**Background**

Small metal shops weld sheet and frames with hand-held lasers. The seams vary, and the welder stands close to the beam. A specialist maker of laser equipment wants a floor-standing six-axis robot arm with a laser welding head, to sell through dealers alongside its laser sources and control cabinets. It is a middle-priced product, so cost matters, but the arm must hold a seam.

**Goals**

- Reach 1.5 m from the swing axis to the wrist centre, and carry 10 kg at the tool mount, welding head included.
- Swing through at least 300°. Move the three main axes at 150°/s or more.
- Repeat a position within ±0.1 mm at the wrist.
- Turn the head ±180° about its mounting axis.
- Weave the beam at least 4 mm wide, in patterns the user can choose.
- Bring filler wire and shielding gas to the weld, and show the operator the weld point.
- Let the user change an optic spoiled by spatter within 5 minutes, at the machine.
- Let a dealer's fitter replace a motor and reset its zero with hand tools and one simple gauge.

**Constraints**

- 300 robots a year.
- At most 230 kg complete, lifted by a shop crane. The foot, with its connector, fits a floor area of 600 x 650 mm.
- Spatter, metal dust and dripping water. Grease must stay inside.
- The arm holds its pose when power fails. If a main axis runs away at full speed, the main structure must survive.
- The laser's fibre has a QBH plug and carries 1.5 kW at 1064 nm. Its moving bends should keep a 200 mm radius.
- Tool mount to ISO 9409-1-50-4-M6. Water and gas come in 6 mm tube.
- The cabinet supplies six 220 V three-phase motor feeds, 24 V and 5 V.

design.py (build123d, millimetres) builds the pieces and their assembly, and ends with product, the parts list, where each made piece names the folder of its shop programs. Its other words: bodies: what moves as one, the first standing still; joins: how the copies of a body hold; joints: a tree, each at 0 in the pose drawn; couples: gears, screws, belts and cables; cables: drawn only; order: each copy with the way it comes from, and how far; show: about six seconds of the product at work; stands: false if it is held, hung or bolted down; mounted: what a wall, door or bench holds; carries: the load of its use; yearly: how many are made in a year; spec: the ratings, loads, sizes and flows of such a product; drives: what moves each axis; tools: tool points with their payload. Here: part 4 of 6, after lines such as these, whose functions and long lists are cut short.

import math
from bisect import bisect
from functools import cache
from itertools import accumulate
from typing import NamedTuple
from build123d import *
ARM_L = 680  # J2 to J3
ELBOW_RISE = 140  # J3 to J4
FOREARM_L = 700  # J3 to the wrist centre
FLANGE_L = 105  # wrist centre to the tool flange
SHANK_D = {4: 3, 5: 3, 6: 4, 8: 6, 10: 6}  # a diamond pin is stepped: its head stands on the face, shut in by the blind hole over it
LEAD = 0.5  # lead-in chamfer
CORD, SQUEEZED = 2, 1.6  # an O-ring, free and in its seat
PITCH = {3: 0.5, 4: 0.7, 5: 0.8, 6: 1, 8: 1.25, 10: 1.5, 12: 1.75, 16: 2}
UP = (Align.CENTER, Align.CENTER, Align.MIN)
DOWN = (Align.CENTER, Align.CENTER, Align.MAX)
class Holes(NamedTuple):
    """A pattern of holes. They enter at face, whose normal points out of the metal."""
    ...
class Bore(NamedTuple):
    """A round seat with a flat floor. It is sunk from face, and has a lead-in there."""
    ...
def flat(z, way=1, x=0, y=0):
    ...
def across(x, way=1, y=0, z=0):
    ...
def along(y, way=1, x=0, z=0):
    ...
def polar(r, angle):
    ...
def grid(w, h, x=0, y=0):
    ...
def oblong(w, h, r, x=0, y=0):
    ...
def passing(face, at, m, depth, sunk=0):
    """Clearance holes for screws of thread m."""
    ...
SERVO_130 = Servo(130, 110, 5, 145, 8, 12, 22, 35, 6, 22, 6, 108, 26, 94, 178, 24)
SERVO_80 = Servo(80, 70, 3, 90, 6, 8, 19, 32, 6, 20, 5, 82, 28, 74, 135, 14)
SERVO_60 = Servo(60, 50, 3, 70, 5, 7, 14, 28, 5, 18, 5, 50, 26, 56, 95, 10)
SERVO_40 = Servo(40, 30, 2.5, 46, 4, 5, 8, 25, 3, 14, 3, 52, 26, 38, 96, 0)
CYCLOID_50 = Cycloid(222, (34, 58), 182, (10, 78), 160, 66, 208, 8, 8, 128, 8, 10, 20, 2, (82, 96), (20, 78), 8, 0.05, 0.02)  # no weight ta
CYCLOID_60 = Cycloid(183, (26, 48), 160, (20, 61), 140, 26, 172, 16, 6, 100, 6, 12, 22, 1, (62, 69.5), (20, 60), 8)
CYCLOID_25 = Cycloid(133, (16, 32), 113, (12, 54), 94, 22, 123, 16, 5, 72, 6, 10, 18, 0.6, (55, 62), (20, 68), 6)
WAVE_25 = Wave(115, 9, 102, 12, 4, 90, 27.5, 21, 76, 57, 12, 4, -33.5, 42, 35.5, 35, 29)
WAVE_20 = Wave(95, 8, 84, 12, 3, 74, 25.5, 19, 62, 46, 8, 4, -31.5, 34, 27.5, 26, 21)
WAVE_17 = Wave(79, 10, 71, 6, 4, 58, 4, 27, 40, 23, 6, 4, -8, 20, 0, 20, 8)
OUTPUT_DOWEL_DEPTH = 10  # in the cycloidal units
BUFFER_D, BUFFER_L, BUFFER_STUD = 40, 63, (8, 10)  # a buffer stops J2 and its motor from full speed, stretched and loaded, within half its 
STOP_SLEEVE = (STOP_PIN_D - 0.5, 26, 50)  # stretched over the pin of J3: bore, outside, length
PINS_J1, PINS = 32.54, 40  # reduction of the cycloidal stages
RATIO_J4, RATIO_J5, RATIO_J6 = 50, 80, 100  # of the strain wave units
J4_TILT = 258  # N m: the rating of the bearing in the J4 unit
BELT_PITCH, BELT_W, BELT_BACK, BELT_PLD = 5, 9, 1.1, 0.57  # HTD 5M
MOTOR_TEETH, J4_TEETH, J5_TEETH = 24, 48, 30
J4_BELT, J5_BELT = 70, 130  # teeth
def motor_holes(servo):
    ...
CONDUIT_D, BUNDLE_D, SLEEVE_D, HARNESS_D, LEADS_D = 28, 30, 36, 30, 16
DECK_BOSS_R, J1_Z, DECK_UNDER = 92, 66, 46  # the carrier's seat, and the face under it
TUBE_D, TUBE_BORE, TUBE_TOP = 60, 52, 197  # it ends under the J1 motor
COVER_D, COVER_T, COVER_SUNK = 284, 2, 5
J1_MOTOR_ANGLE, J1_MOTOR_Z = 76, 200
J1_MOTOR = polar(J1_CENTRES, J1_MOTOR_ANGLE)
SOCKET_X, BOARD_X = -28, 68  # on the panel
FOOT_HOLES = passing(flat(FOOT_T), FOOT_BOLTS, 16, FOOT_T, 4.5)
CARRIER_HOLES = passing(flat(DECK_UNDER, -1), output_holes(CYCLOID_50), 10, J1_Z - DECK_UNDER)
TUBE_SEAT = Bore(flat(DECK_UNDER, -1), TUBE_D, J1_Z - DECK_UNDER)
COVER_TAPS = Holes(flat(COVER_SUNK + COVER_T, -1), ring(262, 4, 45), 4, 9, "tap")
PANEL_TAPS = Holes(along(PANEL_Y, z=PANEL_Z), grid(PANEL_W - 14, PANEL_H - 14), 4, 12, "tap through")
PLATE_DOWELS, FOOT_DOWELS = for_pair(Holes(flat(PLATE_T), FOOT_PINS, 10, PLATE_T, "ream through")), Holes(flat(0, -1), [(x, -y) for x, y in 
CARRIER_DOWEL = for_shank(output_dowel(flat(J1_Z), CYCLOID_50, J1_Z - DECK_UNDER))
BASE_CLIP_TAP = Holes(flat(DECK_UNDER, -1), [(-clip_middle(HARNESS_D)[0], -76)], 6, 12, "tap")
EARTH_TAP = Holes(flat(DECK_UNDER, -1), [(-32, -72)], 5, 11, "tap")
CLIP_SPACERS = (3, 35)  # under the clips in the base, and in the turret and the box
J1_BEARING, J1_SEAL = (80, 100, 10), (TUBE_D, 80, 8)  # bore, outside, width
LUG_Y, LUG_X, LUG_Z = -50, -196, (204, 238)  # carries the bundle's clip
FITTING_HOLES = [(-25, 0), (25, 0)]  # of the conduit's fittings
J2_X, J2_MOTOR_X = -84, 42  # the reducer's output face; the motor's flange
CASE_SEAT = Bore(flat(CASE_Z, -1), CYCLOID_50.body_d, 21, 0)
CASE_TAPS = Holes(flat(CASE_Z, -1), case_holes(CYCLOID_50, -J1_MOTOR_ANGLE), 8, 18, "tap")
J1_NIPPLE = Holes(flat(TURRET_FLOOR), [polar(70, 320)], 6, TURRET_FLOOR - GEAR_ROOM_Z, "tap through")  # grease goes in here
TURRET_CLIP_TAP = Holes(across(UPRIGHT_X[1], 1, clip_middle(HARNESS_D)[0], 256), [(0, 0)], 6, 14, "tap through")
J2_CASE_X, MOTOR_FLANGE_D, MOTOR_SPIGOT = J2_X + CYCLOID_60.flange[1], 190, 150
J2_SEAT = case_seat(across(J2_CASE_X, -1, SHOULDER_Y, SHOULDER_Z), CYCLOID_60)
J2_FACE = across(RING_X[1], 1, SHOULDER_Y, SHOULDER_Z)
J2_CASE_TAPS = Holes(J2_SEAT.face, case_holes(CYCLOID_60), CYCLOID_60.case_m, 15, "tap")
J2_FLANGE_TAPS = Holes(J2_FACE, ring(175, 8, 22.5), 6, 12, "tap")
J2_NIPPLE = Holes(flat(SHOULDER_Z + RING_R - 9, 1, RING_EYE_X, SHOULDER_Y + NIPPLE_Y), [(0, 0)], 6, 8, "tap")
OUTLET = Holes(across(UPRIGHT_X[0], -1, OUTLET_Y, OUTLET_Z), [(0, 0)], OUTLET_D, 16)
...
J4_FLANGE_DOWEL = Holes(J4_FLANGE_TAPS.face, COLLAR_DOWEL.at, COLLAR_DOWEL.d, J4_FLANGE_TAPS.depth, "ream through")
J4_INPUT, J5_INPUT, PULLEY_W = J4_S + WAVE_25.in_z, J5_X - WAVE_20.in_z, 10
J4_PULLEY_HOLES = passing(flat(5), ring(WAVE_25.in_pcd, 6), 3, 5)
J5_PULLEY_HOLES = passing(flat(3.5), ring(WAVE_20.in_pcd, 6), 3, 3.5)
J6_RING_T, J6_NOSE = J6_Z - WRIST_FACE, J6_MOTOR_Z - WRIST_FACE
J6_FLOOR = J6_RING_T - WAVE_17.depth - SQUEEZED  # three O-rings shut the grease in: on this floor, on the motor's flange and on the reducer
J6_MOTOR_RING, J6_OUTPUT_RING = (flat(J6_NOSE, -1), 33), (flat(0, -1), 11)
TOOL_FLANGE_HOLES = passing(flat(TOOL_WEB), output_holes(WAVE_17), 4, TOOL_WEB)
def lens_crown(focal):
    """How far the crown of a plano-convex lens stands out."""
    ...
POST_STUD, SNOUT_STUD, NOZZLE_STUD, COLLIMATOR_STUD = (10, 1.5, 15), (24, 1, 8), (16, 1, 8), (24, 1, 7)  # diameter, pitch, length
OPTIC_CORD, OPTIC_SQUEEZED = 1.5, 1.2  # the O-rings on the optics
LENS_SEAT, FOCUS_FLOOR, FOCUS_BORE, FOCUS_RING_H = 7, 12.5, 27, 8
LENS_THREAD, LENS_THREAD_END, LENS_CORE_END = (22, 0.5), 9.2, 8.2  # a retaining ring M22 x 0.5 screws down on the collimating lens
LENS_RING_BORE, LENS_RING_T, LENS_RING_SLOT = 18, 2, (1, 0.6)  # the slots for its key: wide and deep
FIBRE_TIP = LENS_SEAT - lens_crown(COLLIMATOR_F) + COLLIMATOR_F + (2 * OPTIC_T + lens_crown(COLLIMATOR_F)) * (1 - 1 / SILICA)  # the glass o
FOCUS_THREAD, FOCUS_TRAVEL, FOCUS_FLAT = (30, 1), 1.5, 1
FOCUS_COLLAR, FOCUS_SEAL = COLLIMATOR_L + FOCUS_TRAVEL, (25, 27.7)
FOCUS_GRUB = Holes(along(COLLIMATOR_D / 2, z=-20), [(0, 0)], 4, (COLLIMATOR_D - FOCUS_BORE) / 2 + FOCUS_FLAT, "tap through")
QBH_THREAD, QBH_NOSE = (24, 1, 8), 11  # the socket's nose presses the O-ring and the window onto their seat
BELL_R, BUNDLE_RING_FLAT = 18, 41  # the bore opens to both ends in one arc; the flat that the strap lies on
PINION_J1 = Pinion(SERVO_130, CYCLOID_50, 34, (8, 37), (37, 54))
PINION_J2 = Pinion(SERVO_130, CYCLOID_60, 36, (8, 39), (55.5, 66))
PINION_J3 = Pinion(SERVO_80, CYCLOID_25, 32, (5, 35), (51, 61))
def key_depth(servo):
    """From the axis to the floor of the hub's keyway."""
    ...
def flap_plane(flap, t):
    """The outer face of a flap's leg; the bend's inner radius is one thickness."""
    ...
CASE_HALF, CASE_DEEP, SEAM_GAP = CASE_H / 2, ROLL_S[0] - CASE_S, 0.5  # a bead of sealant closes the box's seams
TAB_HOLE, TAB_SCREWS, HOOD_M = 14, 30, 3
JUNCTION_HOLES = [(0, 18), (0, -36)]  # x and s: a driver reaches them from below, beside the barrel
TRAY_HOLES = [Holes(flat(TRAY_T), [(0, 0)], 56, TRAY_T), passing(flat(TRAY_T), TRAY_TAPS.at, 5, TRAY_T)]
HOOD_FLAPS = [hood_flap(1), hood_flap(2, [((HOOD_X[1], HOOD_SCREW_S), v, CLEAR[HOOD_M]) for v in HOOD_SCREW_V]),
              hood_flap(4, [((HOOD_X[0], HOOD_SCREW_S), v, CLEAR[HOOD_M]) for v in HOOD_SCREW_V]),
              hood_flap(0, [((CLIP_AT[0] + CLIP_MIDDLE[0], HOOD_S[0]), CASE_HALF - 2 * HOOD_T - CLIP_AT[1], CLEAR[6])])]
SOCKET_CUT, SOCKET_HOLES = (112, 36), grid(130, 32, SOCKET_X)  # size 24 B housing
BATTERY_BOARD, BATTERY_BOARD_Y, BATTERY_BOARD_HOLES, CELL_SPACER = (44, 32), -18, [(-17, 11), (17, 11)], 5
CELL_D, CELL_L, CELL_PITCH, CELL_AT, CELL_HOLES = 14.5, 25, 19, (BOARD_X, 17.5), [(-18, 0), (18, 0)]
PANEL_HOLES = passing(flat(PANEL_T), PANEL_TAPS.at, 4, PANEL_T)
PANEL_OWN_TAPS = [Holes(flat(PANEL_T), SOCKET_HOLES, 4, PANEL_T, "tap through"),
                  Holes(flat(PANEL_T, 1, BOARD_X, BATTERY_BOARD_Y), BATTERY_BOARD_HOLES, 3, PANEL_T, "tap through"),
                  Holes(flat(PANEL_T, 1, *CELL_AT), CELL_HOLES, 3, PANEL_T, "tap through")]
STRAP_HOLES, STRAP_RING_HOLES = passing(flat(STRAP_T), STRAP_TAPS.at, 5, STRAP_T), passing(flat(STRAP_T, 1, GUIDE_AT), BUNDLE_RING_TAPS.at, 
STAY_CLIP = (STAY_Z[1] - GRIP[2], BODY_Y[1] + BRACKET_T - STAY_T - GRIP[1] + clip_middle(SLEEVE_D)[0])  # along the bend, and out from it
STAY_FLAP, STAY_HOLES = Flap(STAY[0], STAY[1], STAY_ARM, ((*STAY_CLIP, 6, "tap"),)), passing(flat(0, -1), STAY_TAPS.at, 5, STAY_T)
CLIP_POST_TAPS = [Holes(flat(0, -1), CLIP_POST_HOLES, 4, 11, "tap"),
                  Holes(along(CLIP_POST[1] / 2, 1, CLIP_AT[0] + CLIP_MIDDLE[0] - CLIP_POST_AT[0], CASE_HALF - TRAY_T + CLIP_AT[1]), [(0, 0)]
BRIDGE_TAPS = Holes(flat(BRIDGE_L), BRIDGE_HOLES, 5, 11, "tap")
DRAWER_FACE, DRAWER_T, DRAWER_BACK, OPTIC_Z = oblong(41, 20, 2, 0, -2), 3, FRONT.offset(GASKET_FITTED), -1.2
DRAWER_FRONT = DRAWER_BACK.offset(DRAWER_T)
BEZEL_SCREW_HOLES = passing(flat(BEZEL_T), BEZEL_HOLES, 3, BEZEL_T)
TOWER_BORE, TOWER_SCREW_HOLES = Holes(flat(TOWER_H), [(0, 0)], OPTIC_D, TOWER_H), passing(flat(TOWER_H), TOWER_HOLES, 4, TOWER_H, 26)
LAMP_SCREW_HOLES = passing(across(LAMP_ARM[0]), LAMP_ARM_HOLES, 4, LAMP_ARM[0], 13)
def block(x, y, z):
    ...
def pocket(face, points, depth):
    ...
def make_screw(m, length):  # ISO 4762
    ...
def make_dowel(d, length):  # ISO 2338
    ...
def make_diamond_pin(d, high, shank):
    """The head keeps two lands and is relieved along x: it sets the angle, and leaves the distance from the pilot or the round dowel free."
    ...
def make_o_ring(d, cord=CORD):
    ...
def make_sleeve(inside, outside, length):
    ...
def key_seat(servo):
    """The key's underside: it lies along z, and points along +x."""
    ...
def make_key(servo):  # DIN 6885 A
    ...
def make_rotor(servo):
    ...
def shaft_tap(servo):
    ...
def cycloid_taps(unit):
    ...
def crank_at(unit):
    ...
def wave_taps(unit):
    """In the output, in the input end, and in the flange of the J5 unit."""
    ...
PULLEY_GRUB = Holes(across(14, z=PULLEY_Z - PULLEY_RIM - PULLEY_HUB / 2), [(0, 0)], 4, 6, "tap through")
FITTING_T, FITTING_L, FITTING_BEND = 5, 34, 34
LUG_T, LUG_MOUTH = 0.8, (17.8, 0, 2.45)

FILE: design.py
def make_connector():
    with BuildPart() as socket:
        extrude(outline(oblong(140, 44, 5, SOCKET_X)), 4)
        extrude(outline(oblong(120, 43, 5, SOCKET_X), flat(4)), 24)
        pocket(flat(28), oblong(112, 35, 3, SOCKET_X), 12)
        extrude(outline(oblong(SOCKET_CUT[0] - 4, SOCKET_CUT[1] - 2, 2, SOCKET_X)), -14)
        for way in (1, -1):  # the two latches
            latch = [(SOCKET_X + way * x, z, r) for x, z, r in ((32, 9, 4), (46, 9, 4), (82, 24, 2), (82, 34, 2), (32, 24, 5))]
            for y in (-21.5, 23.5):
                extrude(outline(latch, along(y, -1)), 2)
            block(sorted((SOCKET_X + way * 74, SOCKET_X + way * 80)), (-22, 22), (26, 31))
        drill(passing(flat(4), SOCKET_HOLES, 4, 4))
    return socket.part


JUNCTION_TAPS = Holes(flat(0, -1), JUNCTION_HOLES, 4, 11, "tap")
WRIST_PLUGS_TAPS = Holes(flat(0, -1), WRIST_PLUGS_HOLES.at, 4, 9, "tap")
JUNCTION_SOCKETS, POWER_SOCKET, WRIST_SOCKETS = (Holes(flat(BLOCK_T), at, d, length + 1, "tap", pitch=pitch) for at, (d, pitch, length) in (
    (MOTOR_SOCKETS + TRUNK_SOCKETS[1:], M12_THREAD), (TRUNK_SOCKETS[:1], M23_THREAD), (J6_SOCKETS, M12_THREAD)))


def socket_block(at, rim):
    """A body that reaches rim past its sockets."""
    x, y = zip(*at)
    block((min(x) - rim, max(x) + rim), (min(y) - rim, max(y) + rim), (0, BLOCK_T))


def make_plug_block():
    with BuildPart() as junction:
        socket_block(MOTOR_SOCKETS, BLOCK_RIM)
        socket_block([*TRUNK_SOCKETS, (TRUNK_SOCKETS[0][0], 0)], BLOCK_RIM + 2)
        drill(JUNCTION_SOCKETS, POWER_SOCKET, JUNCTION_TAPS)
    return junction.part


def make_wrist_plug_block():
    with BuildPart() as junction:
        socket_block(J6_SOCKETS, BLOCK_RIM)
        drill(WRIST_SOCKETS, WRIST_PLUGS_TAPS)
    return junction.part


@cache
def make_lead_plug():
    (d, high), (m, _, length) = M12_PLUG, M12_THREAD
    return spun([(0, -length), (m, -length, LEAD), (m, 0), (d, 0, LEAD), (d, 11, LEAD), (d - 1, 11), (d - 1, high - 12, 1), (d - 4, high - 12), (d - 4, high, 2), (0, high)])


def make_trunk_plug():
    """Its lead leaves along -x."""
    (d, high, arm), (m, _, length) = M23_PLUG, M23_THREAD
    with BuildPart() as angled:
        revolve(turned([(0, -length), (m, -length, LEAD), (m, 0), (d, 0, LEAD), (d, high + d / 2, 3), (0, high + d / 2)]), Axis.Z)
        add(spun([(0, 0), (d - 3, 0), (d - 3, arm, 3), (0, arm)], across(0, -1, z=high)))
    return angled.part


def make_lead_bush():
    """It is slit, and goes over the leads from the side."""
    d = TRUNNION_BORE.d + 0.3
    with BuildPart() as bush:
        revolve(turned([(0, -BUSH_L), (d, -BUSH_L, 1), (d, 0), (d + 5, 0), (d + 5, 2), (0, 2)]), Axis.Z)
        drill(Holes(flat(2), BUSH_HOLES, J6_LEAD_D, BUSH_L + 2))
    return bush.part


def make_cell():
    return spun([(0, 0), (CELL_D, 0, 0.6), (CELL_D, CELL_L, 0.6), (0, CELL_L)])


def make_cell_holder():
    """A clip for two cells, which lie along x."""
    with BuildPart() as holder:
        block((-22, 22), (-18, 18), (0, 2))
        block((-10, 10), (-18, 18), (2, 13))
        with BuildSketch(across(-13)):
            with Locations((-CELL_PITCH / 2, 2 + CELL_D / 2), (CELL_PITCH / 2, 2 + CELL_D / 2)):
                Circle(CELL_D / 2)
        extrude(amount=26, mode=Mode.SUBTRACT)
        drill(passing(flat(2), CELL_HOLES, 3, 2))
    return holder.part


@cache
def make_eye_bolt():  # DIN 580, M10
    with BuildPart() as eye:
        revolve(turned([(0, -17), (10, -17, 0.6), (10, 0), (25, 0), (21, 8), (0, 8)]), Axis.Z)
        with Locations(across(0, z=22.5)):
            Torus(17.5, 5)
    return eye.part


@cache
def make_grease_nipple():  # DIN 71412 A, M6
    with BuildPart() as nipple:
        revolve(turned([(0, -5.5), (6, -5.5, 0.6), (6, 3), (4.6, 4), (4.6, 7), (6.5, 8.5), (4, 11), (0, 11)]), Axis.Z)
        with BuildSketch():
            RegularPolygon(3.5, 6, major_radius=False)
        extrude(amount=3)
    return nipple.part


@cache
def make_screw_plug(d):  # DIN 906: it seals in its taper thread
    with BuildPart() as screw:
        revolve(turned([(0, -8), (d, -8, 0.6), (d, 0), (0, 0)]), Axis.Z)
        with BuildSketch():
            RegularPolygon(d / 4, 6, major_radius=False)
        extrude(amount=-4, mode=Mode.SUBTRACT)
    return screw.part


@cache
def make_buffer():
    d, length = BUFFER_STUD
    return spun([(0, -length), (d, -length, 0.6), (d, 0), (BUFFER_D, 0), (BUFFER_D, BUFFER_L, 2), (0, BUFFER_L)])


@cache
def make_knob():  # DIN 464, M4
    return spun([(0, -5), (4, -5, 0.5), (4, 0), (8, 0), (8, 5), (14, 5, LEAD), (14, 9, LEAD), (0, 9)])


ELBOW_AXIS, ELBOW_REACH = 11, 19


@cache
def make_push_in_elbow():  # M5, for 6 mm tube, which leaves along +y
    with BuildPart() as fitting:
        revolve(turned([(0, -4), (5, -4, 0.5), (5, 0), (8.5, 0), (8.5, 4), (12, 4), (12, 18, 1), (0, 18)]), Axis.Z)
        add(spun([(0, 0), (10.5, 0), (10.5, ELBOW_REACH - 2), (9, ELBOW_REACH - 2), (9, ELBOW_REACH), (0, ELBOW_REACH)], along(0, z=ELBOW_AXIS)))
        add(spun([(0, 0), (2, 0), (2, 7), (6, 7), (6, ELBOW_REACH), (0, ELBOW_REACH)], along(0, z=ELBOW_AXIS)), mode=Mode.SUBTRACT)
        add(Solid.make_cylinder(1.25, ELBOW_AXIS + 6, flat(-4)), mode=Mode.SUBTRACT)
    return fitting.part


def make_push_in_fitting():  # M6, for 4 mm tube
    with BuildPart() as fitting:
        revolve(turned([(3, -5), (6, -5, 0.5), (6, 0), (9.8, 0), (9.8, 14.5), (7, 14.5), (7, 16.7), (4, 16.7), (4, 1.7), (3, 1.7)]), Axis.Z)
        with BuildSketch():
            RegularPolygon(5, 6, major_radius=False)
            Circle(4, mode=Mode.SUBTRACT)
        extrude(amount=4)
    return fitting.part


@cache
def make_optic(focal=math.inf):
    """A window, or a plano-convex lens of fused silica with its crown down."""
    crown = lens_crown(focal)
    with BuildPart() as optic:
        with BuildSketch(Plane.XZ):
            with BuildLine():
                Polyline((0, OPTIC_T), (OPTIC_D / 2, OPTIC_T), (OPTIC_D / 2, 0), (BEAM_D / 2, 0))
                (TangentArc((0, -crown), (BEAM_D / 2, 0), tangent=(1, 0)) if crown else Line((0, 0), (BEAM_D / 2, 0)))
                Line((0, -crown), (0, OPTIC_T))
            make_face()
        revolve(axis=Axis.Z)
    return optic.part


def make_lens_ring():
    wide, deep = LENS_RING_SLOT
    with BuildPart() as retainer:
        add(make_sleeve(LENS_RING_BORE, LENS_THREAD[0], LENS_RING_T))
        skim(flat(LENS_RING_T - deep), grid(2 * LENS_THREAD[0], wide))
    return retainer.part


def make_plate(x, y, z):
    with BuildPart() as plate:
        Box(x, y, z, align=UP)
    return plate.part


@cache
def make_scanner():
    """Its mirror's middle is the origin, and its lead leaves at the back."""
    d, back = SCANNER_D - 0.02, -SCANNER_BACK - SCANNER_L
    with BuildPart() as scanner:
        revolve(turned([(0, back), (d, back, LEAD), (d, -SCANNER_BACK, 0.3), (3.1, -SCANNER_BACK), (3.1, -SCANNER_BACK - 15.1), (0, -SCANNER_BACK - 15.1)]), Axis.Z)
        skim(Plane((*polar(SCANNER_D / 2 - SCANNER_FLAT, 225), back + SCANNER_L / 2), (0, 0, 1), (*polar(1, 225), 0)), grid(12, SCANNER_D))
    return scanner.part


@cache
def make_scanner_mirror():
    wide, long, thick = WOBBLE_MIRROR
    with BuildPart() as mirror:
        with Locations((0, 0, -long / 2)):
            Cylinder(1.5, SCANNER_BACK + 15 - long / 2, align=DOWN)
        extrude(outline(oblong(wide, long, 4), along(0, -1)), thick)
    return mirror.part


def make_seat_plug():
    return spun([(0, 2), (SCANNER_D + 3, 2, LEAD), (SCANNER_D + 3, 0), (SCANNER_D + 0.1, 0), (SCANNER_D + 0.1, -8, 0.8), (SCANNER_D - 3, -8), (SCANNER_D - 3, 0), (0, 0)])


def make_camera_lens():
    return spun([(0, -5), (25, -5, LEAD), (25, 0), (34, 0, LEAD), (34, LENS_H), (C_MOUNT[0], LENS_H), (C_MOUNT[0], LENS_H + C_MOUNT[2], LEAD), (0, LENS_H + C_MOUNT[2])])


def make_camera():
    with BuildPart() as camera:
        extrude(outline(oblong(CAMERA_W, CAMERA_W, 4), flat(LENS_H)), 46)
        chamfer(camera.edges().filter_by(Plane.XY), 1.5)
        add(Solid.make_cylinder(5, 16, flat(LENS_H + 46, 1, 6, 8)))
        bore(Bore(flat(LENS_H, -1), C_MOUNT[0], 8))
    return camera.part


def make_fibre_socket():
    d, _, length = QBH_THREAD
    return spun([(17, -QBH_NOSE), (OPTIC_D - 0.1, -QBH_NOSE), (OPTIC_D - 0.1, -length), (d, -length, 0.8), (d, 0), (28, 0, LEAD), (28, 22), (25, 22),
                 (25, 26), (29, 26, LEAD), (29, 44, LEAD), (25, 44), (25, QBH_H, 1), (17, QBH_H)])


PLUG_NIPPLES = [Plane((*polar(24, angle), 28), (0, 0, 1), (*polar(1, angle), 0)) for angle in (120, 60)]  # cooling water, in and out


def make_fibre_plug():
    """The fibre ends in the collimator's focus."""
    tip = FIBRE_TIP - COLLIMATOR_H - QBH_H
    with BuildPart() as coupling:
        revolve(turned([(0, tip), (16.96, tip, 1), (16.96, 0), (22, 0), (22, 38, 2), (16, 40), (11, PLUG_H), (0, PLUG_H)]), Axis.Z)
        add([spun([(0, -16), (9, -16), (9, 0, LEAD), (6, 0), (6, -10), (0, -10)], nipple) for nipple in PLUG_NIPPLES])
    return coupling.part


def make_lamp():
    with BuildPart() as lamp:
        revolve(turned([(0, -8), (6, -8, 0.6), (6, 0), (12, 0), (12, 14, 1), (0, 14)]), Axis.Z)
        with BuildLine() as neck:
            Spline(GOOSENECK, tangents=((0, 0, 1), (-0.2, 0, 1)))
        with BuildSketch(flat(GOOSENECK[0][2])):
            Circle(3.5)
        sweep(path=neck.wire())
    return lamp.part


def make_lamp_head():
    return spun([(0, 0), (12, 0), (27, 9), (27, 32), (16, 42), (0, 42)], Plane(GOOSENECK[-1], z_dir=(-0.2, 0, 1)))


# ---------------------------------------------------------------- where the drives and fittings stand
def on(frame, face, z=0):
    return frame * face.location * Pos(0, 0, z)


def seats(frame, *patterns, lift=0):
    """The places of the screws in patterns of holes."""
    return [frame * holes.face.location * Pos(x, y, lift - (holes.sink[1] if holes.sink else 0)) for holes in patterns for x, y in holes.at]


def relieved(frame, dowel, pin):
    """The place of a diamond pin, which is relieved along the line to the round dowel."""
    (x0, y0), (x1, y1) = *dowel.at, *pin.at
    return [place * Rot(0, 0, math.degrees(math.atan2(y1 - y0, x1 - x0))) for place in seats(frame, pin)]


def motor_seats(frame, servo):
    return seats(frame, Holes(flat(-servo.flange_t, -1), motor_holes(servo), 0, 0))


J1_UNIT = FOOT * Pos(0, 0, J1_Z) * Rot(0, 0, J1_MOTOR_ANGLE)
J1_CARRIER = FOOT * Pos(0, 0, J1_Z)
J2_UNIT, J3_UNIT = on(SHOULDER, across(J2_X)), on(ELBOW, across(J3_X))
J2_CARRIER, J3_CARRIER = on(ARM, across(J2_X)), on(ARM, across(J3_X, z=ARM_L))
J4_UNIT, J5_UNIT, J6_UNIT = ROLL * Pos(0, 0, J4_S), on(ROLL, across(J5_X, -1, z=FOREARM_L)), WRIST * Pos(0, 0, J6_Z)
J5_OUTPUT = on(WRIST, across(J5_X, -1))
MOTORS = {"J1": on(FOOT, flat(J1_MOTOR_Z, -1, *J1_MOTOR)), "J2": on(SHOULDER, across(J2_MOTOR_X, -1)) * Rot(0, 0, -90),
          "J3": on(ELBOW, across(J3_MOTOR_X, -1)), "J4": ROLL * Pos(J4_MOTOR_X, 0, J4_MOTOR_S) * Rot(0, 0, -90),
          "J5": on(ROLL, across(J5_MOTOR_X, z=J5_MOTOR_Z)) * Rot(0, 0, 180), "J6": WRIST * Pos(0, 0, J6_MOTOR_Z)}
SERVOS = {"J1": SERVO_130, "J2": SERVO_130, "J3": SERVO_80, "J4": SERVO_60, "J5": SERVO_60, "J6": SERVO_40}
ROTORS = dict(MOTORS, J1=on(FOOT * Pos(*J1_MOTOR) * Rot(0, 0, J1_MOTOR_ANGLE), flat(J1_MOTOR_Z, -1)), J2=on(ARM, across(J2_MOTOR_X, -1)),
              J3=on(ARM, across(J3_MOTOR_X, -1, z=ARM_L)))
CRANKS = {joint: [frame * Pos(*at) * Rot(0, 0, 180 / unit.teeth[1]) for at in crank_at(unit)]
          for joint, frame, unit in (("J2", J2_CARRIER, CYCLOID_60), ("J3", J3_CARRIER, CYCLOID_25))}
CENTRE_GEAR = J1_UNIT * Rot(0, 0, 180 / CYCLOID_50.teeth[1])
PANEL = on(FOOT, PANEL_TAPS.face)
CELL_BOARD = PANEL * Pos(BOARD_X, BATTERY_BOARD_Y, -CELL_SPACER) * Rot(0, 180, 0)
CELL_HOLDER = PANEL * Pos(*CELL_AT) * Rot(0, 180, 0)
TRAY_PLACE = on(ELBOW, TRAY_TAPS.face)
HOOD_PLACE = on(ELBOW, flat(ELBOW_RISE + CASE_HALF, -1))
FLOOR_Z = ELBOW_RISE - CASE_HALF
FITTINGS = [on(FOOT, OUTLET.face), on(ELBOW, flat(FLOOR_Z, -1, INLET_AT[0], -INLET_AT[1])) * Rot(0, 0, 90)]
ELBOWS = [on(ARM, taps.face) for taps in PORT_TAPS]
GLANDS = [*(on(ELBOW, flat(FLOOR_Z, -1, x, -s)) for x, s in GLAND_AT), *seats(HEAD, *HEAD_GLAND_TAPS)]
CLIPS = [FOOT * Pos(*LUG_TAP.at[0], LUG_Z[1]), on(ELBOW, along(-CASE_S, 1, CLIP_AT[0] + CLIP_MIDDLE[0], ELBOW_RISE + CLIP_AT[1])) * Rot(0, 0, 180)]
CLIP_SEATS = [*seats(FOOT, BASE_CLIP_TAP), on(FOOT, TURRET_CLIP_TAP.face) * Rot(0, 0, 180), ELBOW * Pos(LEADS_CLIP_AT[0], -LEADS_CLIP_AT[1], FLOOR_Z + TRAY_T) * Rot(0, 0, 180)]
HARNESS_CLIPS = [place * Pos(0, 0, high) for place, high in zip(CLIP_SEATS, CLIP_SPACERS)]
LEADS_CLIP = CLIP_SEATS[2] * Pos(0, 0, CLIP_SPACERS[1])
CLIP_POST_PLACE = ELBOW * Pos(CLIP_POST_AT[0], -CLIP_POST_AT[1], FLOOR_Z + TRAY_T)
STRAP_PLACE, STAY_PLACE = on(ROLL, STRAP_TAPS.face), on(BRACKET, along(BRACKET_T + STAY_T, -1))
RING_AT = (GUIDE_AT, STRAP_Y - BUNDLE_RING_FLAT)
SLEEVE_CLIP = on(STAY_PLACE, flap_plane(STAY_FLAP, STAY_T)) * Pos(*STAY_CLIP, -STAY_T) * Rot(0, 0, -90) * Rot(180, 0, 0)
EARTHS = [seats(FOOT, EARTH_TAP)[0] * Rot(0, 0, -90), ELBOW * Pos(EARTH_AT[0], -EARTH_AT[1], FLOOR_Z + TRAY_T), seats(FOOT, TURRET_EARTH_TAP)[0] * Rot(0, 0, -90), *seats(ARM, ARM_EARTH_TAP)]
NIPPLES = [*seats(FOOT, J1_NIPPLE, J2_NIPPLE), *seats(ELBOW, J3_NIPPLE)]
JUNCTION_PLACE = ELBOW * Pos(JUNCTION_AT[0], -JUNCTION_AT[1], FLOOR_Z + TRAY_T)
WRIST_PLUGS_PLACE = on(ROLL, across(BAY_X, -1, z=WRIST_PLUGS_Z))
BOX_PLUGS, FOREARM_PLUGS, TRUNK_PLUG = seats(JUNCTION_PLACE, JUNCTION_SOCKETS), seats(WRIST_PLUGS_PLACE, WRIST_SOCKETS), seats(JUNCTION_PLACE, POWER_SOCKET)[0]
POWER_PLUGS, SIGNAL_PLUGS = ([BOX_PLUGS[k] for k in box] + [FOREARM_PLUGS[k] for k in forearm] for box, forearm in (((2, 3, 5, 7), (0, 3)), ((0, 1, 4, 6, 8), (1, 2))))
BUSH_PLACE, COIL_CLIP = on(WRIST, TRUNNION_BORE.face), on(ROLL, COIL_CLIP_TAP.face) * Rot(0, 0, 180)
BUFFERS, ELBOW_STOP = seats(ARM, *BUFFER_TAPS), on(ARM, J3_STOP_SEAT.face)
BRIDGE_PLACE, SLED_PLACE = ROLL * Pos(J4_MOTOR_X, 0, J4_MOTOR_S), on(ROLL, SLED_TAPS.face)
J4_PULLEY_PLACE, J5_PULLEY_PLACE = on(ROLL, flat(J4_INPUT, -1)), on(ROLL, across(J5_INPUT, z=FOREARM_L))
J4_FLANGE_PLACE, HOUSING_PLACE = ROLL * Pos(0, 0, J4_OUT), on(ROLL, HOUSING_SEAT.face)
LIDS = [on(ROLL * Rot(0, 0, turn), across(FORK_X)) for turn in (0, 180)]
TOOL_PLACE, SPACER_PLACE = WRIST * Pos(0, 0, J6_OUT), WRIST * Pos(0, 0, FLANGE_L)
DRAWERS = [HEAD * Pos(0, 0, z) for z in DRAWER_Z]
DRAWER_MOUTHS, PORT_MOUTH = [on(place, FRONT) for place in DRAWERS], on(HEAD, along(BODY_Y[0], -1, z=PORT_Z))
CODING_PINS = [on(place, DRAWER_FRONT) * Pos(*at, -8) for place, at in zip(DRAWERS, CODING)]
SCANNERS = [HEAD * Pos(*BEAM_IN, BEAM_Z) * Rot(0, 90, 0) * Rot(0, 0, 45), HEAD * Pos(BEAM_IN[0], 0, BEAM_Z) * Rot(0, 0, -135)]
COLLIMATOR_PLACE, LENS_STACK = on(HEAD, flat(SCAN_Z[1], -1, *BEAM_IN)), HEAD * Pos(*BEAM_IN, SCAN_Z[1])
QBH = HEAD * Pos(*BEAM_IN, SCAN_Z[1] + COLLIMATOR_H)
TOWER = HEAD * Pos(0, 0, BODY_Z[1])
BEZEL = on(HEAD, BEZEL_FACE)
LAMP_ARM_PLACE = HEAD * Pos(BODY_X[1], *LAMP_ARM_AT)
LAMP = LAMP_ARM_PLACE * Pos(LAMP_X, 0, LAMP_ARM[2] / 2)
CLAMP_PLACE, LINER_SEAT = HEAD * GUIDE * Pos(0, 0, CLAMP_Z), HEAD * GUIDE * Pos(0, 0, GUIDE_Z + GUIDE_L)
ELBOW_PORTS = [place * Rot(0, 0, turn) for place, turn in zip(seats(HEAD, WATER_TAPS, GAS_TAP, *SCAN_WATER_TAPS), (0, 30, -70, 180, 0))]

# name: thread, length, body, places; all go in with medium thread locker, and those of the reducers are of class 12.9; in the aluminium castings they are tightened as 8.8
SCREWS = {
    "Foot bolt": (16, 35, "base", seats(FOOT, FOOT_HOLES)),
    "J1 carrier screw": (10, 35, "base", seats(FOOT, CARRIER_HOLES)),
    "Cable tube screw": (4, 10, "base", seats(FOOT * Pos(0, 0, DECK_UNDER), TUBE_HOLES)),
    "Bottom cover screw": (4, 8, "base", seats(FOOT, COVER_TAPS, lift=COVER_T)),
    "Panel screw": (4, 10, "base", seats(PANEL, PANEL_HOLES)),
    "Connector screw": (4, 8, "base", seats(PANEL, PANEL_OWN_TAPS[0], lift=4)),
    "Battery board screw": (3, 10, "base", seats(CELL_BOARD, Holes(flat(BOARD_T), BATTERY_BOARD_HOLES, 0, 0))),
    "Cell holder screw": (3, 5, "base", [CELL_HOLDER * Pos(*at, 2) for at in CELL_HOLES]),
    "Base clip screw": (6, 14, "base", [HARNESS_CLIPS[0] * Pos(0, 0, 2)]),
    "Base earth screw": (5, 10, "base", [EARTHS[0] * Pos(0, 0, LUG_T)]),
    "J1 case screw": (8, 40, "turret", seats(FOOT, CASE_TAPS, lift=CYCLOID_50.flange[1] - CYCLOID_50.flange[0])),
    "J1 motor screw": (8, 25, "turret", motor_seats(MOTORS["J1"], SERVO_130)),
    "J1 pinion screw": (6, 35, "J1 rotor", [ROTORS["J1"] * Pos(0, 0, PINION_J1.teeth[1])]),
    "Harness clip screw": (6, 45, "turret", [HARNESS_CLIPS[1] * Pos(0, 0, 2)]),
    "J2 case screw": (6, 35, "turret", seats(FOOT, J2_CASE_TAPS, lift=CYCLOID_60.flange[1] - CYCLOID_60.flange[0])),
    "Motor flange screw": (6, 20, "turret", seats(FOOT, J2_FLANGE_TAPS, lift=MOTOR_FLANGE_T)),
    "J2 motor screw": (8, 25, "turret", motor_seats(MOTORS["J2"], SERVO_130)),
    "J2 gear screw": (6, 45, "J2 rotor", [ROTORS["J2"] * Pos(0, 0, PINION_J2.teeth[1])]),
    "Outlet screw": (5, 14, "turret", seats(FOOT, OUTLET_TAPS, lift=FITTING_T)),
    "Turret clip screw": (6, 12, "turret", [CLIPS[0] * Pos(0, 0, 2)]),

    "Turret earth screw": (5, 10, "turret", [EARTHS[2] * Pos(0, 0, LUG_T)]),
    "J2 hub screw": (12, 40, "lower arm", seats(ARM, J2_HUB_HOLES)),
    "J3 hub screw": (10, 35, "lower arm", seats(ARM, J3_HUB_HOLES)),
    "Arm earth screw": (5, 8, "lower arm", [EARTHS[3] * Pos(0, 0, LUG_T)]),
    "Port screw": (5, 12, "lower arm", seats(ARM, *PORT_TAPS, lift=FITTING_T)),
    "J3 case screw": (5, 30, "elbow", seats(ELBOW, J3_CASE_TAPS, lift=CYCLOID_25.flange[1] - CYCLOID_25.flange[0])),
    "J3 motor screw": (6, 18, "elbow", motor_seats(MOTORS["J3"], SERVO_80)),
    "J3 gear screw": (5, 40, "J3 rotor", [ROTORS["J3"] * Pos(0, 0, PINION_J3.teeth[1])]),
    "J4 unit screw": (4, 20, "elbow", seats(ELBOW, J4_TAPS, lift=WAVE_25.flange_t)),
    "Tray screw": (5, 12, "elbow", seats(TRAY_PLACE, TRAY_HOLES[1])),
    "Bridge screw": (5, 12, "elbow", seats(BRIDGE_PLACE, BRIDGE_TAPS, lift=TRAY_T)),
    "J4 motor screw": (5, 14, "elbow", motor_seats(MOTORS["J4"], SERVO_60)),
    "J4 pulley screw": (3, 10, "J4 input", seats(J4_PULLEY_PLACE, J4_PULLEY_HOLES)),
    "Inlet screw": (5, 14, "elbow", [FITTINGS[1] * Pos(*at, FITTING_T) for at in FITTING_HOLES]),
    "Plug block screw": (4, 12, "elbow", seats(JUNCTION_PLACE, JUNCTION_TAPS, lift=TRAY_T)),
    "Box earth screw": (5, 10, "elbow", [EARTHS[1] * Pos(0, 0, LUG_T)]),
    "Hood screw": (HOOD_M, 5, "elbow", [on(HOOD_PLACE, flap_plane(flap, HOOD_T)) * Pos(*hole[:2]) for flap in HOOD_FLAPS[1:3] for hole in flap.holes]),
    "Clip post screw": (4, 12, "elbow", seats(CLIP_POST_PLACE, CLIP_POST_TAPS[0], lift=TRAY_T)),
    "Hood clip screw": (6, 18, "elbow", [CLIPS[1] * Pos(0, 0, 2)]),
    "Leads clip screw": (6, 40, "elbow", [LEADS_CLIP * Pos(0, 0, 2)]),  # tightened to 3 N m only, as its thread is in the tray
    "Roll flange screw": (4, 16, "forearm", seats(J4_FLANGE_PLACE, J4_FLANGE_HOLES)),
    "Collar screw": (5, 20, "forearm", seats(ROLL, COLLAR_HOLES)),
    "J5 unit screw": (3, 25, "forearm", seats(ROLL, J5_FLANGE_HOLES)),
    "Housing screw": (3, 10, "forearm", seats(ROLL, HOUSING_TAPS, lift=3)),
    "Sled screw": (5, 16, "forearm", seats(ROLL, SLED_TAPS, lift=SLED_T)),
    "J5 motor screw": (5, 12, "forearm", motor_seats(MOTORS["J5"], SERVO_60)),
    "J5 pulley screw": (3, 8, "J5 input", seats(J5_PULLEY_PLACE, J5_PULLEY_HOLES)),
    "Cover screw": (4, 14, "forearm", [place for lid in LIDS for place in seats(lid * Pos(0, 0, GASKET_FITTED), LID_SCREW_HOLES)]),
    "Wrist plug screw": (4, 30, "forearm", seats(ROLL, WRIST_PLUGS_HOLES)),
    "Coil clip screw": (6, 12, "forearm", [COIL_CLIP * Pos(0, 0, 2)]),
    "Strap screw": (5, 12, "forearm", seats(STRAP_PLACE, STRAP_HOLES)),
    "Bundle ring screw": (5, 14, "forearm", seats(STRAP_PLACE, STRAP_RING_HOLES)),
    "Wrist screw": (4, 10, "wrist", seats(WRIST, J5_HUB_HOLES)),
    "J6 motor screw": (4, 12, "wrist", motor_seats(MOTORS["J6"], SERVO_40)),
    "J6 unit screw": (4, 25, "wrist", seats(WRIST, J6_TAPS, lift=J6_RING_T + WAVE_17.flange_t)),
    "J6 generator screw": (3, 10, "J6 rotor", [J6_UNIT * Pos(0, 0, WAVE_17.out_z - 17)]),
    "Tool flange screw": (4, 12, "tool", seats(TOOL_PLACE, TOOL_FLANGE_HOLES)),
    "Bracket screw": (6, 65, "tool", seats(BRACKET, BRACKET_HOLES)),
    "Head screw": (5, 20, "tool", seats(BRACKET, MOUNT_HOLES)),
    "Stay screw": (5, 12, "tool", seats(STAY_PLACE, STAY_HOLES)),
    "Stay clip screw": (6, 8, "tool", [SLEEVE_CLIP * Pos(0, 0, 2)]),
    "Scanner housing screw": (4, 60, "tool", seats(HEAD, SCAN_HOLES)),
    "Drawer screw": (3, 8, "tool", seats(HEAD, DRAWER_TAPS, lift=DRAWER_T + GASKET_FITTED)),
    "Mirror lid screw": (3, 8, "tool", seats(HEAD, PORT_LID_TAPS, lift=PORT_T + GASKET_FITTED)),
    "Head board screw": (3, 10, "tool", seats(HEAD, HEAD_BOARD_TAPS, lift=SPACER_H + BOARD_T)),
    "Bezel screw": (3, 20, "tool", seats(BEZEL, BEZEL_SCREW_HOLES)),
    "Tower screw": (4, 50, "tool", seats(TOWER, TOWER_SCREW_HOLES)),
    "Lamp arm screw": (4, 30, "tool", seats(LAMP_ARM_PLACE, LAMP_SCREW_HOLES)),
}
GRUB_L = 5
GRUBS = {
    "Pulley set screw": [on(MOTORS[j], PULLEY_GRUB.face, key_depth(SERVO_60) - 0.3 + GRUB_L - PULLEY_GRUB.face.origin.X) for j in ("J4", "J5")],
    "Scanner set screw": [seats(HEAD, tap, lift=GRUB_L - tap.depth)[0] for tap in SCANNER_GRUBS],
    "Focus set screw": seats(COLLIMATOR_PLACE, FOCUS_GRUB, lift=GRUB_L - FOCUS_GRUB.depth),
    "Guide set screw": [*seats(HEAD, ROD_GRUB, lift=GRUB_L + ROD_D / 2 - 1 - ROD_GRUB.depth), CLAMP_PLACE * Pos(GUIDE_D / 2 + GRUB_L, 0, 0) * Rot(0, 90, 0),
                        CLAMP_PLACE * Pos(ROD_D / 2 + GRUB_L, CLAMP_SPAN, 0) * Rot(0, 90, 0)],
}
# name: diameter, length, the piece that it is pressed into, body, places
DOWELS = {
    "Foot dowel": (FOOT_DOWELS.d, 24, "Floor plate", "base", seats(Pos(), PLATE_DOWELS[0], lift=-14)),
    "Collar dowel": (5, 16, "Roll flange", "forearm", seats(J4_FLANGE_PLACE, J4_FLANGE_DOWEL, lift=-9)),
    "Flange dowel": (6, 55, "Tool spacer", "tool", [SPACER_PLACE * Pos(*ISO_DOWEL[0], -6.5)]),
    "Head dowel": (MOUNT_DOWELS.d, 14, "Head body", "tool", seats(HEAD, BODY_DOWELS[0], lift=-7)),
    "Scanner dowel": (SCAN_PIN_HOLES.d, 10, "Head body", "tool", seats(HEAD, SCAN_DOWELS[0], lift=-5)),
}
# name: the head's diameter and height, the shank's length, the piece that it is pressed into, body, places
DIAMOND_PINS = {
    "Foot diamond pin": (FOOT_DOWELS.d, FOOT_DOWELS.depth, 12, "Floor plate", "base", relieved(Pos(), *PLATE_DOWELS)),
    "J1 dowel": (CYCLOID_50.dowel, OUTPUT_DOWEL_DEPTH, 9, "Base", "base", seats(FOOT, CARRIER_DOWEL)),
    "J2 dowel": (CYCLOID_60.dowel, OUTPUT_DOWEL_DEPTH, 9, "Lower arm", "lower arm", seats(ARM, HUB_DOWELS[0])),
    "J3 dowel": (CYCLOID_25.dowel, OUTPUT_DOWEL_DEPTH, 9, "Lower arm", "lower arm", seats(ARM, HUB_DOWELS[1])),
    "Head diamond pin": (MOUNT_DOWELS.d, MOUNT_DOWELS.depth, 7, "Head body", "tool", relieved(HEAD, *BODY_DOWELS)),
    "Scanner diamond pin": (SCAN_PIN_HOLES.d, SCAN_PIN_HOLES.depth, 5, "Head body", "tool", relieved(HEAD, *SCAN_DOWELS)),
}
# name: bore, body, place
O_RINGS = {
    "Cable tube O-ring": (TUBE_D, "base", [on(FOOT, TUBE_SEAT.face, -SQUEEZED / 2)]),
    "J1 carrier O-ring": (CYCLOID_50.bore + 9, "base", [J1_CARRIER * Pos(0, 0, SQUEEZED / 2)]),
    "J1 case O-ring": (CYCLOID_50.body_d, "turret", [on(FOOT, CASE_SEAT.face, -SQUEEZED / 2)]),
    "Large motor O-ring": (SERVO_130.pilot, "turret", [MOTORS[j] * Pos(0, 0, SQUEEZED / 2) for j in ("J1", "J2")]),
    "J2 case O-ring": (J2_SEAT.d - 2 * CORD, "turret", [on(FOOT, J2_SEAT.face, SQUEEZED / 2 - J2_SEAT.depth)]),
    "Motor flange O-ring": (MOTOR_SPIGOT, "turret", [on(FOOT, J2_FACE, -SQUEEZED / 2)]),
    "J2 carrier O-ring": (CYCLOID_60.bore + 9, "lower arm", [J2_CARRIER * Pos(0, 0, SQUEEZED / 2)]),
    "J3 carrier O-ring": (CYCLOID_25.bore + 9, "lower arm", [J3_CARRIER * Pos(0, 0, SQUEEZED / 2)]),
    "J3 case O-ring": (J3_SEAT.d - 2 * CORD, "elbow", [on(ELBOW, J3_FACE, SQUEEZED / 2 - J3_SEAT.depth)]),
    "J3 motor O-ring": (SERVO_80.pilot, "elbow", [MOTORS["J3"] * Pos(0, 0, SQUEEZED / 2)]),
    "J6 motor O-ring": (J6_MOTOR_RING[1], "wrist", [MOTORS["J6"] * Pos(0, 0, SQUEEZED / 2)]),
    "J6 case O-ring": (WAVE_17.body_d - 2 * CORD, "wrist", [WRIST * Pos(0, 0, WRIST_FACE + J6_FLOOR + SQUEEZED / 2)]),
    "J6 output O-ring": (J6_OUTPUT_RING[1], "tool", [TOOL_PLACE * Pos(0, 0, SQUEEZED / 2)]),
    "Beam O-ring": (BEAM_RING, "tool", [on(HEAD, face, -SQUEEZED / 2) for face in RING_FACES]),
    "Focus O-ring": (FOCUS_BORE - 3.5, "tool", [LENS_STACK * Pos(0, 0, sum(FOCUS_SEAL) / 2)]),
}


def screws(name):
    m, length, _, places = SCREWS[name]
    return [place * make_screw(m, length) for place in places]


def dowels(name):
    d, length, *_, places = DOWELS[name]
    return [place * make_dowel(d, length) for place in places]


def diamond_pins(name):
    d, high, shank, *_, places = DIAMOND_PINS[name]
    return [place * make_diamond_pin(d, high, shank) for place in places]


def o_rings(name):
    d, _, places = O_RINGS[name]
    return [place * make_o_ring(d) for place in places]


def motors(make, *joints):
    return [(ROTORS if make is make_rotor else MOTORS)[j] * make(SERVOS[j]) for j in joints]


def keys(*joints):
    return [on(ROTORS[j], key_seat(SERVOS[j])) * make_key(SERVOS[j]) for j in joints]


# ---------------------------------------------------------------- what each piece is
def tapped(*patterns):
    return [{"male": False, "d": holes.d, "pitch": holes.pitch or PITCH[holes.d], "from": tuple(holes.face.from_local_coords((*at, 0))),
             "to": tuple(holes.face.from_local_coords((*at, -holes.depth)))} for holes in patterns for at in holes.at]


def thread(d, pitch, start, end, male=True):
    return [{"male": male, "d": d, "pitch": pitch, "from": (0, 0, start), "to": (0, 0, end)}]


def stud_thread(d, pitch, length):
    return thread(d, pitch, 2 * pitch, length)


def bought(name, material, finish, grams, threads=(), **more):
    return {"bought": name, "material": material, "finish": finish, "grams": grams, **({"threads": threads} if threads else {}), **more}


def servo_motor(piece, servo, rating, top, grams):
    name = f"AC servo motor {servo.frame} frame, 220 V {rating} at 3000 rpm, {top} rpm at most, shaft seal, 24 V brake, 17-bit absolute encoder"
    return {piece: bought(name, "aluminium", "black paint", round(0.55 * grams)),
            f"{piece} brake": bought(name, "steel", "black paint", round(0.17 * grams)),
            f"{piece} encoder": bought(name, "aluminium", "black paint", round(0.06 * grams)),
            **({} if servo.plug_d else {f"{piece} plug": bought(name, "PA6", "black plastic", 2)}),
            f"{piece} rotor": bought(name, "steel", "bright steel", round(0.22 * grams), tapped(shaft_tap(servo))),
            f"{piece} key": bought(f"parallel key DIN6885 A {servo.key} x {servo.key} x {servo.key_l}, steel C45", "steel C45", "bright steel", round(0.0073 * servo.key**2 * servo.key_l, 1))}


def wave_unit(joint, unit, name, grams):
    out, inside, flange = wave_taps(unit)
    return {f"{joint} reducer housing": bought(name, "alloy steel", "grey steel", grams[0], tapped(flange) * (unit is WAVE_20)),
            f"{joint} reducer output": bought(name, "bearing steel", "bright steel", grams[1], tapped(out)),
            f"{joint} wave generator": bought(name, "alloy steel", "bright steel", grams[2], tapped(inside._replace(depth=5)) * bool(unit.in_pcd))}


def ball_bearing(joint, size, load, grams, kind="radial"):
    name = "thin section bearing {} x {} x {}, {}, {} kN".format(*size, kind, load)
    return {f"{joint} bearing {part} ring": bought(name, "bearing steel", "ground steel", grams / 2) for part in ("inner", "outer")}


RED, BLACK, ANODISED, BLACK_ANODISED = "#e2361a paint", "black paint", "anodised aluminium", "black anodised"
IRON, CAST_ALLOY, ALLOY, MILD, C45, GEAR_STEEL = "ductile iron", "aluminium A356", "aluminium 6061-T6", "mild steel S235", "steel C45", "case-hardening steel 16MnCr5"
MADE = {
    "Floor plate": (MILD, "zinc steel"), "Base": (IRON, RED), "Turret": (IRON, RED), "Lower arm": (IRON, RED),
    "Elbow housing": (CAST_ALLOY, RED), "Forearm": (CAST_ALLOY, RED), "Forearm cover": (CAST_ALLOY, RED), "Wrist body": (CAST_ALLOY, RED),
    "Bottom cover": ("steel DC01", RED), "Connector panel": (MILD, RED), "Box tray": (MILD, BLACK), "Box hood": ("steel DC01", BLACK),
    "Cover gasket": ("rubber NBR", "black rubber"), "Battery board": ("FR4", "green plastic"), "Head board": ("FR4", "green plastic"),
    "Cable tube": (C45, "blackened steel"), "Base pinion": (GEAR_STEEL, "bright steel"), "Shoulder input gear": (GEAR_STEEL, "bright steel"),
    "Elbow input gear": (GEAR_STEEL, "bright steel"), "Shoulder motor flange": (ALLOY, RED), "Cable post": (C45, "zinc steel"),
    "Motor bridge": (ALLOY, "aluminium"), "Motor sled": (ALLOY, "aluminium"), "Roll pulley": (ALLOY, ANODISED), "Bend pulley": (ALLOY, ANODISED),
    "Roll flange": (ALLOY, RED), "Cable liner": ("acetal (POM)", "white plastic"), "Bearing housing": (ALLOY, "aluminium"), "Wrist motor flange": (ALLOY, ANODISED),
    "Tool flange": (C45, "nickel"), "Tool spacer": (ALLOY, ANODISED), "Head bracket": (ALLOY, ANODISED), "Head body": (ALLOY, ANODISED),
    "Scanner housing": (ALLOY, ANODISED), "Mirror lid": ("aluminium 5052-H32", "#2a62a8 paint"), "Optic drawer": (ALLOY, ANODISED), "Display bezel": (ALLOY, ANODISED),
    "Collimator tube": (ALLOY, BLACK_ANODISED), "Camera tower": (ALLOY, ANODISED), "Nozzle tube": (ALLOY, ANODISED), "Nozzle": ("copper", "copper"),
    "Lamp arm": (ALLOY, ANODISED), "Guide rod": (C45, "nickel"), "Wire clamp": (ALLOY, BLACK_ANODISED), "Wire guide": ("brass C360", "brass"),
    "Elbow stop pin": ("structural steel S355", "blackened steel"), "Base stop pin": ("alloy steel 42CrMo4", "blackened steel"),
    "Clip post": (ALLOY, "aluminium"), "Bundle strap": (MILD, BLACK), "Bundle stay": (MILD, BLACK),
    "Bundle ring": ("acetal (POM)", "black plastic"), "Focus sleeve": (ALLOY, BLACK_ANODISED), "Focus ring": (ALLOY, BLACK_ANODISED),
    "Press ring": ("PTFE", "white plastic"), "Lid gasket": ("rubber NBR", "black rubber"), "Drawer gasket": ("rubber NBR", "black rubber"),
}
OWN_THREADS = {  # where made pieces screw together
    "Elbow housing": tapped(POST_TAP), "Cable post": stud_thread(*POST_STUD), "Head body": tapped(SNOUT_TAP), "Scanner housing": tapped(COLLIMATOR_TAP),
    "Nozzle tube": stud_thread(*SNOUT_STUD) + thread(*NOZZLE_STUD[:2], -SNOUT_L, 10 - SNOUT_L, False), "Nozzle": stud_thread(*NOZZLE_STUD),
    "Collimator tube": stud_thread(*COLLIMATOR_STUD) + thread(*LENS_THREAD, -FOCUS_FLOOR, -LENS_THREAD_END, False),
    "Focus sleeve": thread(*FOCUS_THREAD, FOCUS_COLLAR, COLLIMATOR_H), "Focus ring": thread(*FOCUS_THREAD, 0, FOCUS_RING_H, False),
}
RV_50 = f"cycloidal reducer, hollow, size 50C, {PINS_J1} to 1, 490 N m, with its centre gear"
RV_60, RV_25 = "cycloidal reducer, size 60N, 121 to 1, 600 N m", "cycloidal reducer, size 25N, 137 to 1, 245 N m"  # their output screws are a guess
QBH_UNIT = "QBH fibre coupling 1.5 kW: socket with locking ring and interlock, M24 x 1, and its water-cooled plug"
GALVO, LAMP_UNIT = "galvanometer scanner motor 25 mm, 5 V 0.4 A, with position detector and 20 x 14 mirror", "gooseneck LED lamp 24 V 3 W, M6"
BOUGHT = {
    **servo_motor("Large motor", SERVO_130, "2 kW, 6.4 N m", 5000, 8500), **servo_motor("Elbow motor", SERVO_80, "750 W, 2.4 N m", 6000, 3200),
    **servo_motor("Small motor", SERVO_60, "200 W, 0.64 N m", 6000, 1300), **servo_motor("Wrist motor", SERVO_40, "100 W, 0.32 N m", 6000, 650),  # sold with a 3 mm key
    "J1 reducer case": bought(RV_50, "alloy steel", "grey steel", 6500),
    "J1 reducer carrier": bought(RV_50, "alloy steel", "grey steel", 8100, tapped(cycloid_taps(CYCLOID_50))),
    "J1 centre gear": bought(RV_50, "alloy steel", "bright steel", 2400),
    "J2 reducer case": bought(RV_60, "alloy steel", RED, 2500),
    "J2 reducer carrier": bought(RV_60, "alloy steel", "grey steel", 5950, tapped(cycloid_taps(CYCLOID_60))),
    "J2 crank gear": bought(RV_60, "alloy steel", "bright steel", 225),
    "J3 reducer case": bought(RV_25, "alloy steel", RED, 1200),
    "J3 reducer carrier": bought(RV_25, "alloy steel", "grey steel", 2340, tapped(cycloid_taps(CYCLOID_25))),
    "J3 crank gear": bought(RV_25, "alloy steel", "bright steel", 130),
    **wave_unit("J4", WAVE_25, f"hollow-shaft strain wave reducer 25-{RATIO_J4}, 39 N m, with crossed roller bearing for {J4_TILT} N m of tilting", (1428, 420, 200)),
    **wave_unit("J5", WAVE_20, f"hollow-shaft strain wave reducer 20-{RATIO_J5}, 34 N m, with crossed roller bearing and tapped flange", (938, 276, 120)),
    **wave_unit("J6", WAVE_17, f"strain wave reducer 17-{RATIO_J6}, 24 N m, with crossed roller bearing, output lip seal and keyed input", (490, 150, 40)),
    **ball_bearing("J1", J1_BEARING, 15, 152), **ball_bearing("J5", J5_BEARING, 2.9, 26, "radial, sealed 2RS, clearance C3"),
    "J1 lip seal": bought("rotary shaft seal 60 x 80 x 8, type A, nbr", "rubber", "black rubber", 38.7),
    "Motor pulley": bought(f"timing pulley HTD 5M, {MOTOR_TEETH} teeth, 9 mm belt, bore 14, keyway", "aluminium", "aluminium", 38, tapped(PULLEY_GRUB)),
    **{f"{joint} belt": bought(f"timing belt round-tooth 5 mm, 9 wide, endless, {teeth * BELT_PITCH} long, {teeth} teeth", "rubber", "black rubber", round(0.153 * teeth, 1), flexible=True)
       for joint, teeth in (("J4", J4_BELT), ("J5", J5_BELT))},
    "J5 wave washer": bought("wave spring washer for bearing 6004, 41.6 x 35 x 0.5, 75 N", "spring steel", "blackened steel", 1.6, flexible=True),
    "J5 V-ring": bought("V-ring seal V-50A, nbr", "rubber", "black rubber", 4),
    "Buffer": bought(f"stop buffer {BUFFER_D} x {BUFFER_L}, M8 stud, solid polyurethane 95 Shore A, 470 J at half its length", "rubber", "#d2301c plastic", 115, thread(8, 1.25, 0, -BUFFER_STUD[1])),
    "Stop sleeve": bought("buffer sleeve {} x {} x {}, polyurethane 95 Shore A".format(*STOP_SLEEVE), "rubber", "#d2301c plastic", 13),
    "Eye bolt": bought("eye bolt DIN580 M10, 230 kg", "steel", "zinc steel", 100, thread(10, 1.5, 0, -17)),
    "Grease nipple": bought("grease nipple DIN71412 A M6", "steel", "zinc steel", 3, thread(6, 1, 0, -5.5)),
    "Grease plug": bought("taper screw plug DIN906 M10x1, steel, hexagon socket 5", "steel", "zinc steel", 4, thread(10, 1, 0, -8)),
    "J6 grease plug": bought("taper screw plug DIN906 M8x1, steel, hexagon socket 4", "steel", "zinc steel", 2.5, thread(8, 1, 0, -8)),
    "Gallery plug": bought("taper screw plug DIN906 M8x1, stainless, hexagon socket 4", "stainless steel", "stainless steel", 2.5, thread(8, 1, 0, -8)),
    "Base connector": bought("heavy-duty modular connector, bulkhead housing 24 B with two latches, 500 V: 8 contacts of 40 A, 16 of 16 A, and 50 signal contacts", "aluminium", "grey paint", 420),
    "Plug block": bought("distribution block, IP65, with keyed sockets: one M23 and four M12 for power, 630 V 12 A, and five M12 for signals", "PA6", "black plastic", 230,
                         tapped(JUNCTION_TAPS, JUNCTION_SOCKETS, POWER_SOCKET)),
    "Wrist plug block": bought("distribution block, IP65, with keyed sockets: two M12 for power, 630 V 12 A, and two M12 for signals", "PA6", "black plastic", 85, tapped(WRIST_PLUGS_TAPS, WRIST_SOCKETS)),
    "Power plug": bought("sealed round hybrid plug M12 x 1, straight, keyed: three phases and earth, 630 V 12 A, and two brake contacts", "PA6", "black plastic", 26, thread(*M12_THREAD[:2], 0, -M12_THREAD[2])),
    "Signal plug": bought("sealed round plug M12 x 1, straight, A-coded, shielded, 12 contacts, 30 V 1.5 A", "PA6", "black plastic", 24, thread(*M12_THREAD[:2], 0, -M12_THREAD[2])),
    "Trunk plug": bought("sealed round plug M23 x 1, angled, keyed, 19 contacts, 250 V, 12 A at most", "zinc", "nickel", 120, thread(*M23_THREAD[:2], 0, -M23_THREAD[2])),
    "Lead bush": bought("slit cable bush with collar for a 20 mm hole, two leads of 4 mm, nbr", "rubber", "black rubber", 4),
    "Encoder cell": bought("lithium thionyl chloride cell ER14250, 3.6 V, with plug lead", "steel", "purple plastic", 9),
    "Cell holder": bought("clip for two cells of 14.5 mm", "PA6", "black plastic", 7),
    "Battery board spacer": bought("spacer sleeve 3.2 x 6 x 5, nylon", "PA6", "white plastic", 0.2),
    "Head board spacer": bought("spacer sleeve 3.2 x 6 x 3, nylon", "PA6", "white plastic", 0.1),
    "Conduit fitting": bought("flanged conduit fitting, straight, for 28 mm conduit", "PA6", "black plastic", 24),
    "Conduit elbow": bought("flanged conduit fitting, 90 degrees, for 28 mm conduit", "PA6", "black plastic", 40),
    "Cable gland": bought("short nylon gland for cable of 3.5 to 7 mm, thread M12 x 1.5", "PA6", "black plastic", 4, thread(12, 1.5, 0, -8)),
    "Gland nut": bought("nylon locknut for glands, thread M12 x 1.5", "PA6", "black plastic", 1, thread(12, 1.5, 0, 5, False)),

    **{name: bought(f"P-clip {d} mm with long legs, band 15 wide, rubber-lined steel, M6", "steel", "black rubber" if d == SLEEVE_D else "zinc steel", round(0.75 * d))
       for name, d in (("Hose clip", BUNDLE_D), ("Harness clip", HARNESS_D), ("Sleeve clip", SLEEVE_D), ("Leads clip", LEADS_D), ("Coil clip", COIL_CLIP_D))},
    **{f"{name} clip spacer": bought(f"spacer sleeve 6.4 x 12 x {high}, steel", "steel", "zinc steel", round(0.64 * high, 1)) for name, high in zip(("Short", "Long"), CLIP_SPACERS)},
    "Earth terminal": bought("insulated earth lug with a toothed eye, for M5 and 2.5 mm2", "copper", "blue plastic", 1.2),
    "Liner fitting": bought("push-in pneumatic fitting M6, 4 mm tube, straight, 10 bar", "brass", "nickel", 5, thread(6, 1, 0, -5)),
    "Inlet nut": {"bought": "ISO4032 M5"}, "Earth nut": {"bought": "ISO4032 M5"},
    "Scanner": bought(GALVO, "steel", "black paint", 70), "Scanner mirror": bought(GALVO, "glass", "chrome", 1.5),
    "Seat plug": bought("push-in sealing plug for a 25 mm bore, polyethylene", "LDPE", "black plastic", 2), "Coding pin": {"bought": f"ISO2338 {CODING_D}x8"},
    "Dichroic mirror": bought("dichroic mirror 26 x 24 x 2, 1064 nm, fused silica", "glass", "clear", 2.7),
    "Protective window": bought("protective window 20 x 3, fused silica", "glass", "clear", 2.1),
    "Focusing lens": bought(f"plano-convex lens 20 mm, f {FOCUS_F}, fused silica", "glass", "clear", 2.2),
    "Collimating lens": bought(f"plano-convex lens 20 mm, f {COLLIMATOR_F}, fused silica", "glass", "clear", 2.3),
    "Lens ring": bought(f"slotted retaining ring for {OPTIC_D} mm optics, M{LENS_THREAD[0]} x {LENS_THREAD[1]}, {LENS_RING_T} thick", "aluminium", BLACK_ANODISED, 0.7,
                        thread(*LENS_THREAD, 0, LENS_RING_T)),
    "Optic O-ring": {"bought": f"ORING 19x{OPTIC_CORD}"}, "Collimator O-ring": {"bought": f"ORING 16.5x{OPTIC_CORD}"},
    "Drawer knob": bought("knurled thumb screw DIN464 M4 x 5", "steel", "nickel", 6, thread(4, 0.7, 0, -5)),
    "Display": bought("colour touch display module 1.5 inch, 5 V 0.3 W", "glass", "#2f86c4 plastic", 6),
    "Fibre socket": bought(QBH_UNIT, "aluminium", "#a3222a paint", 65, thread(*QBH_THREAD[:2], 0, -QBH_THREAD[2])),
    "Fibre plug": bought(QBH_UNIT, "aluminium", "black paint", 110),
    "Camera lens": bought("C-mount lens 50 mm, front thread M25 x 1", "aluminium", "black paint", 40, thread(25, 1, 0, -5) + thread(*C_MOUNT[:2], LENS_H, LENS_H + C_MOUNT[2])),
    "Camera": bought("CCD camera 24 V 2 W, C-mount", "aluminium", "#a3222a paint", 130, thread(*C_MOUNT[:2], LENS_H, LENS_H + 7, False)),
    "Push-in elbow": bought("push-in elbow M5, 6 mm tube, 10 bar", "brass", "nickel", 6.7, thread(5, 0.8, 0, -4)),
    "Lamp gooseneck": bought(LAMP_UNIT, "steel", "chrome", 70, thread(6, 1, 0, -8)), "Lamp head": bought(LAMP_UNIT, "aluminium", "black paint", 30),
    **{name: {"bought": f"ISO4026 M4x{GRUB_L}"} for name in GRUBS},
    **{name: {"bought": f"ISO2338 {d}x{length}"} for name, (d, length, *_) in DOWELS.items()},
    **{name: bought(f"stepped diamond locating pin, hardened and ground, head {d} g6 x {high}, shank {SHANK_D[d]} n6 x {shank}", "alloy steel", "bright steel",
                    round(0.0048 * d**2 * high + 0.0062 * SHANK_D[d] ** 2 * shank, 1)) for name, (d, high, shank, *_) in DIAMOND_PINS.items()},
    **{name: {"bought": f"ORING {d}x{CORD}"} for name, (d, *_) in O_RINGS.items()},
    **{name: {"bought": f"ISO4762 M{m}x{length}"} for name, (m, length, *_) in SCREWS.items()},
}


# ---------------------------------------------------------------- what moves as one
def each(name, count):
    return [f"{name}-{k}" for k in range(1, count + 1)]


def first(*names):
    return [f"{name}-1" for name in names]


def stator(piece, k=1):
    return [f"{piece}-{k}", f"{piece} brake-{k}", f"{piece} encoder-{k}"]


def rotor(piece, k=1):
    return [f"{piece} rotor-{k}", f"{piece} key-{k}"]


J6_PLUGS = ["Power plug-5", "Power plug-6", "Signal plug-6", "Signal plug-7"]
BODIES = {
    "base": first("Floor plate", "Base", "Bottom cover", "Cable tube", "Base stop pin", "Connector panel", "Base connector", "Battery board", "Cell holder", "J1 reducer carrier")
    + first("Short clip spacer", "Harness clip", "Earth terminal") + each("Battery board spacer", 2) + each("Encoder cell", 2),
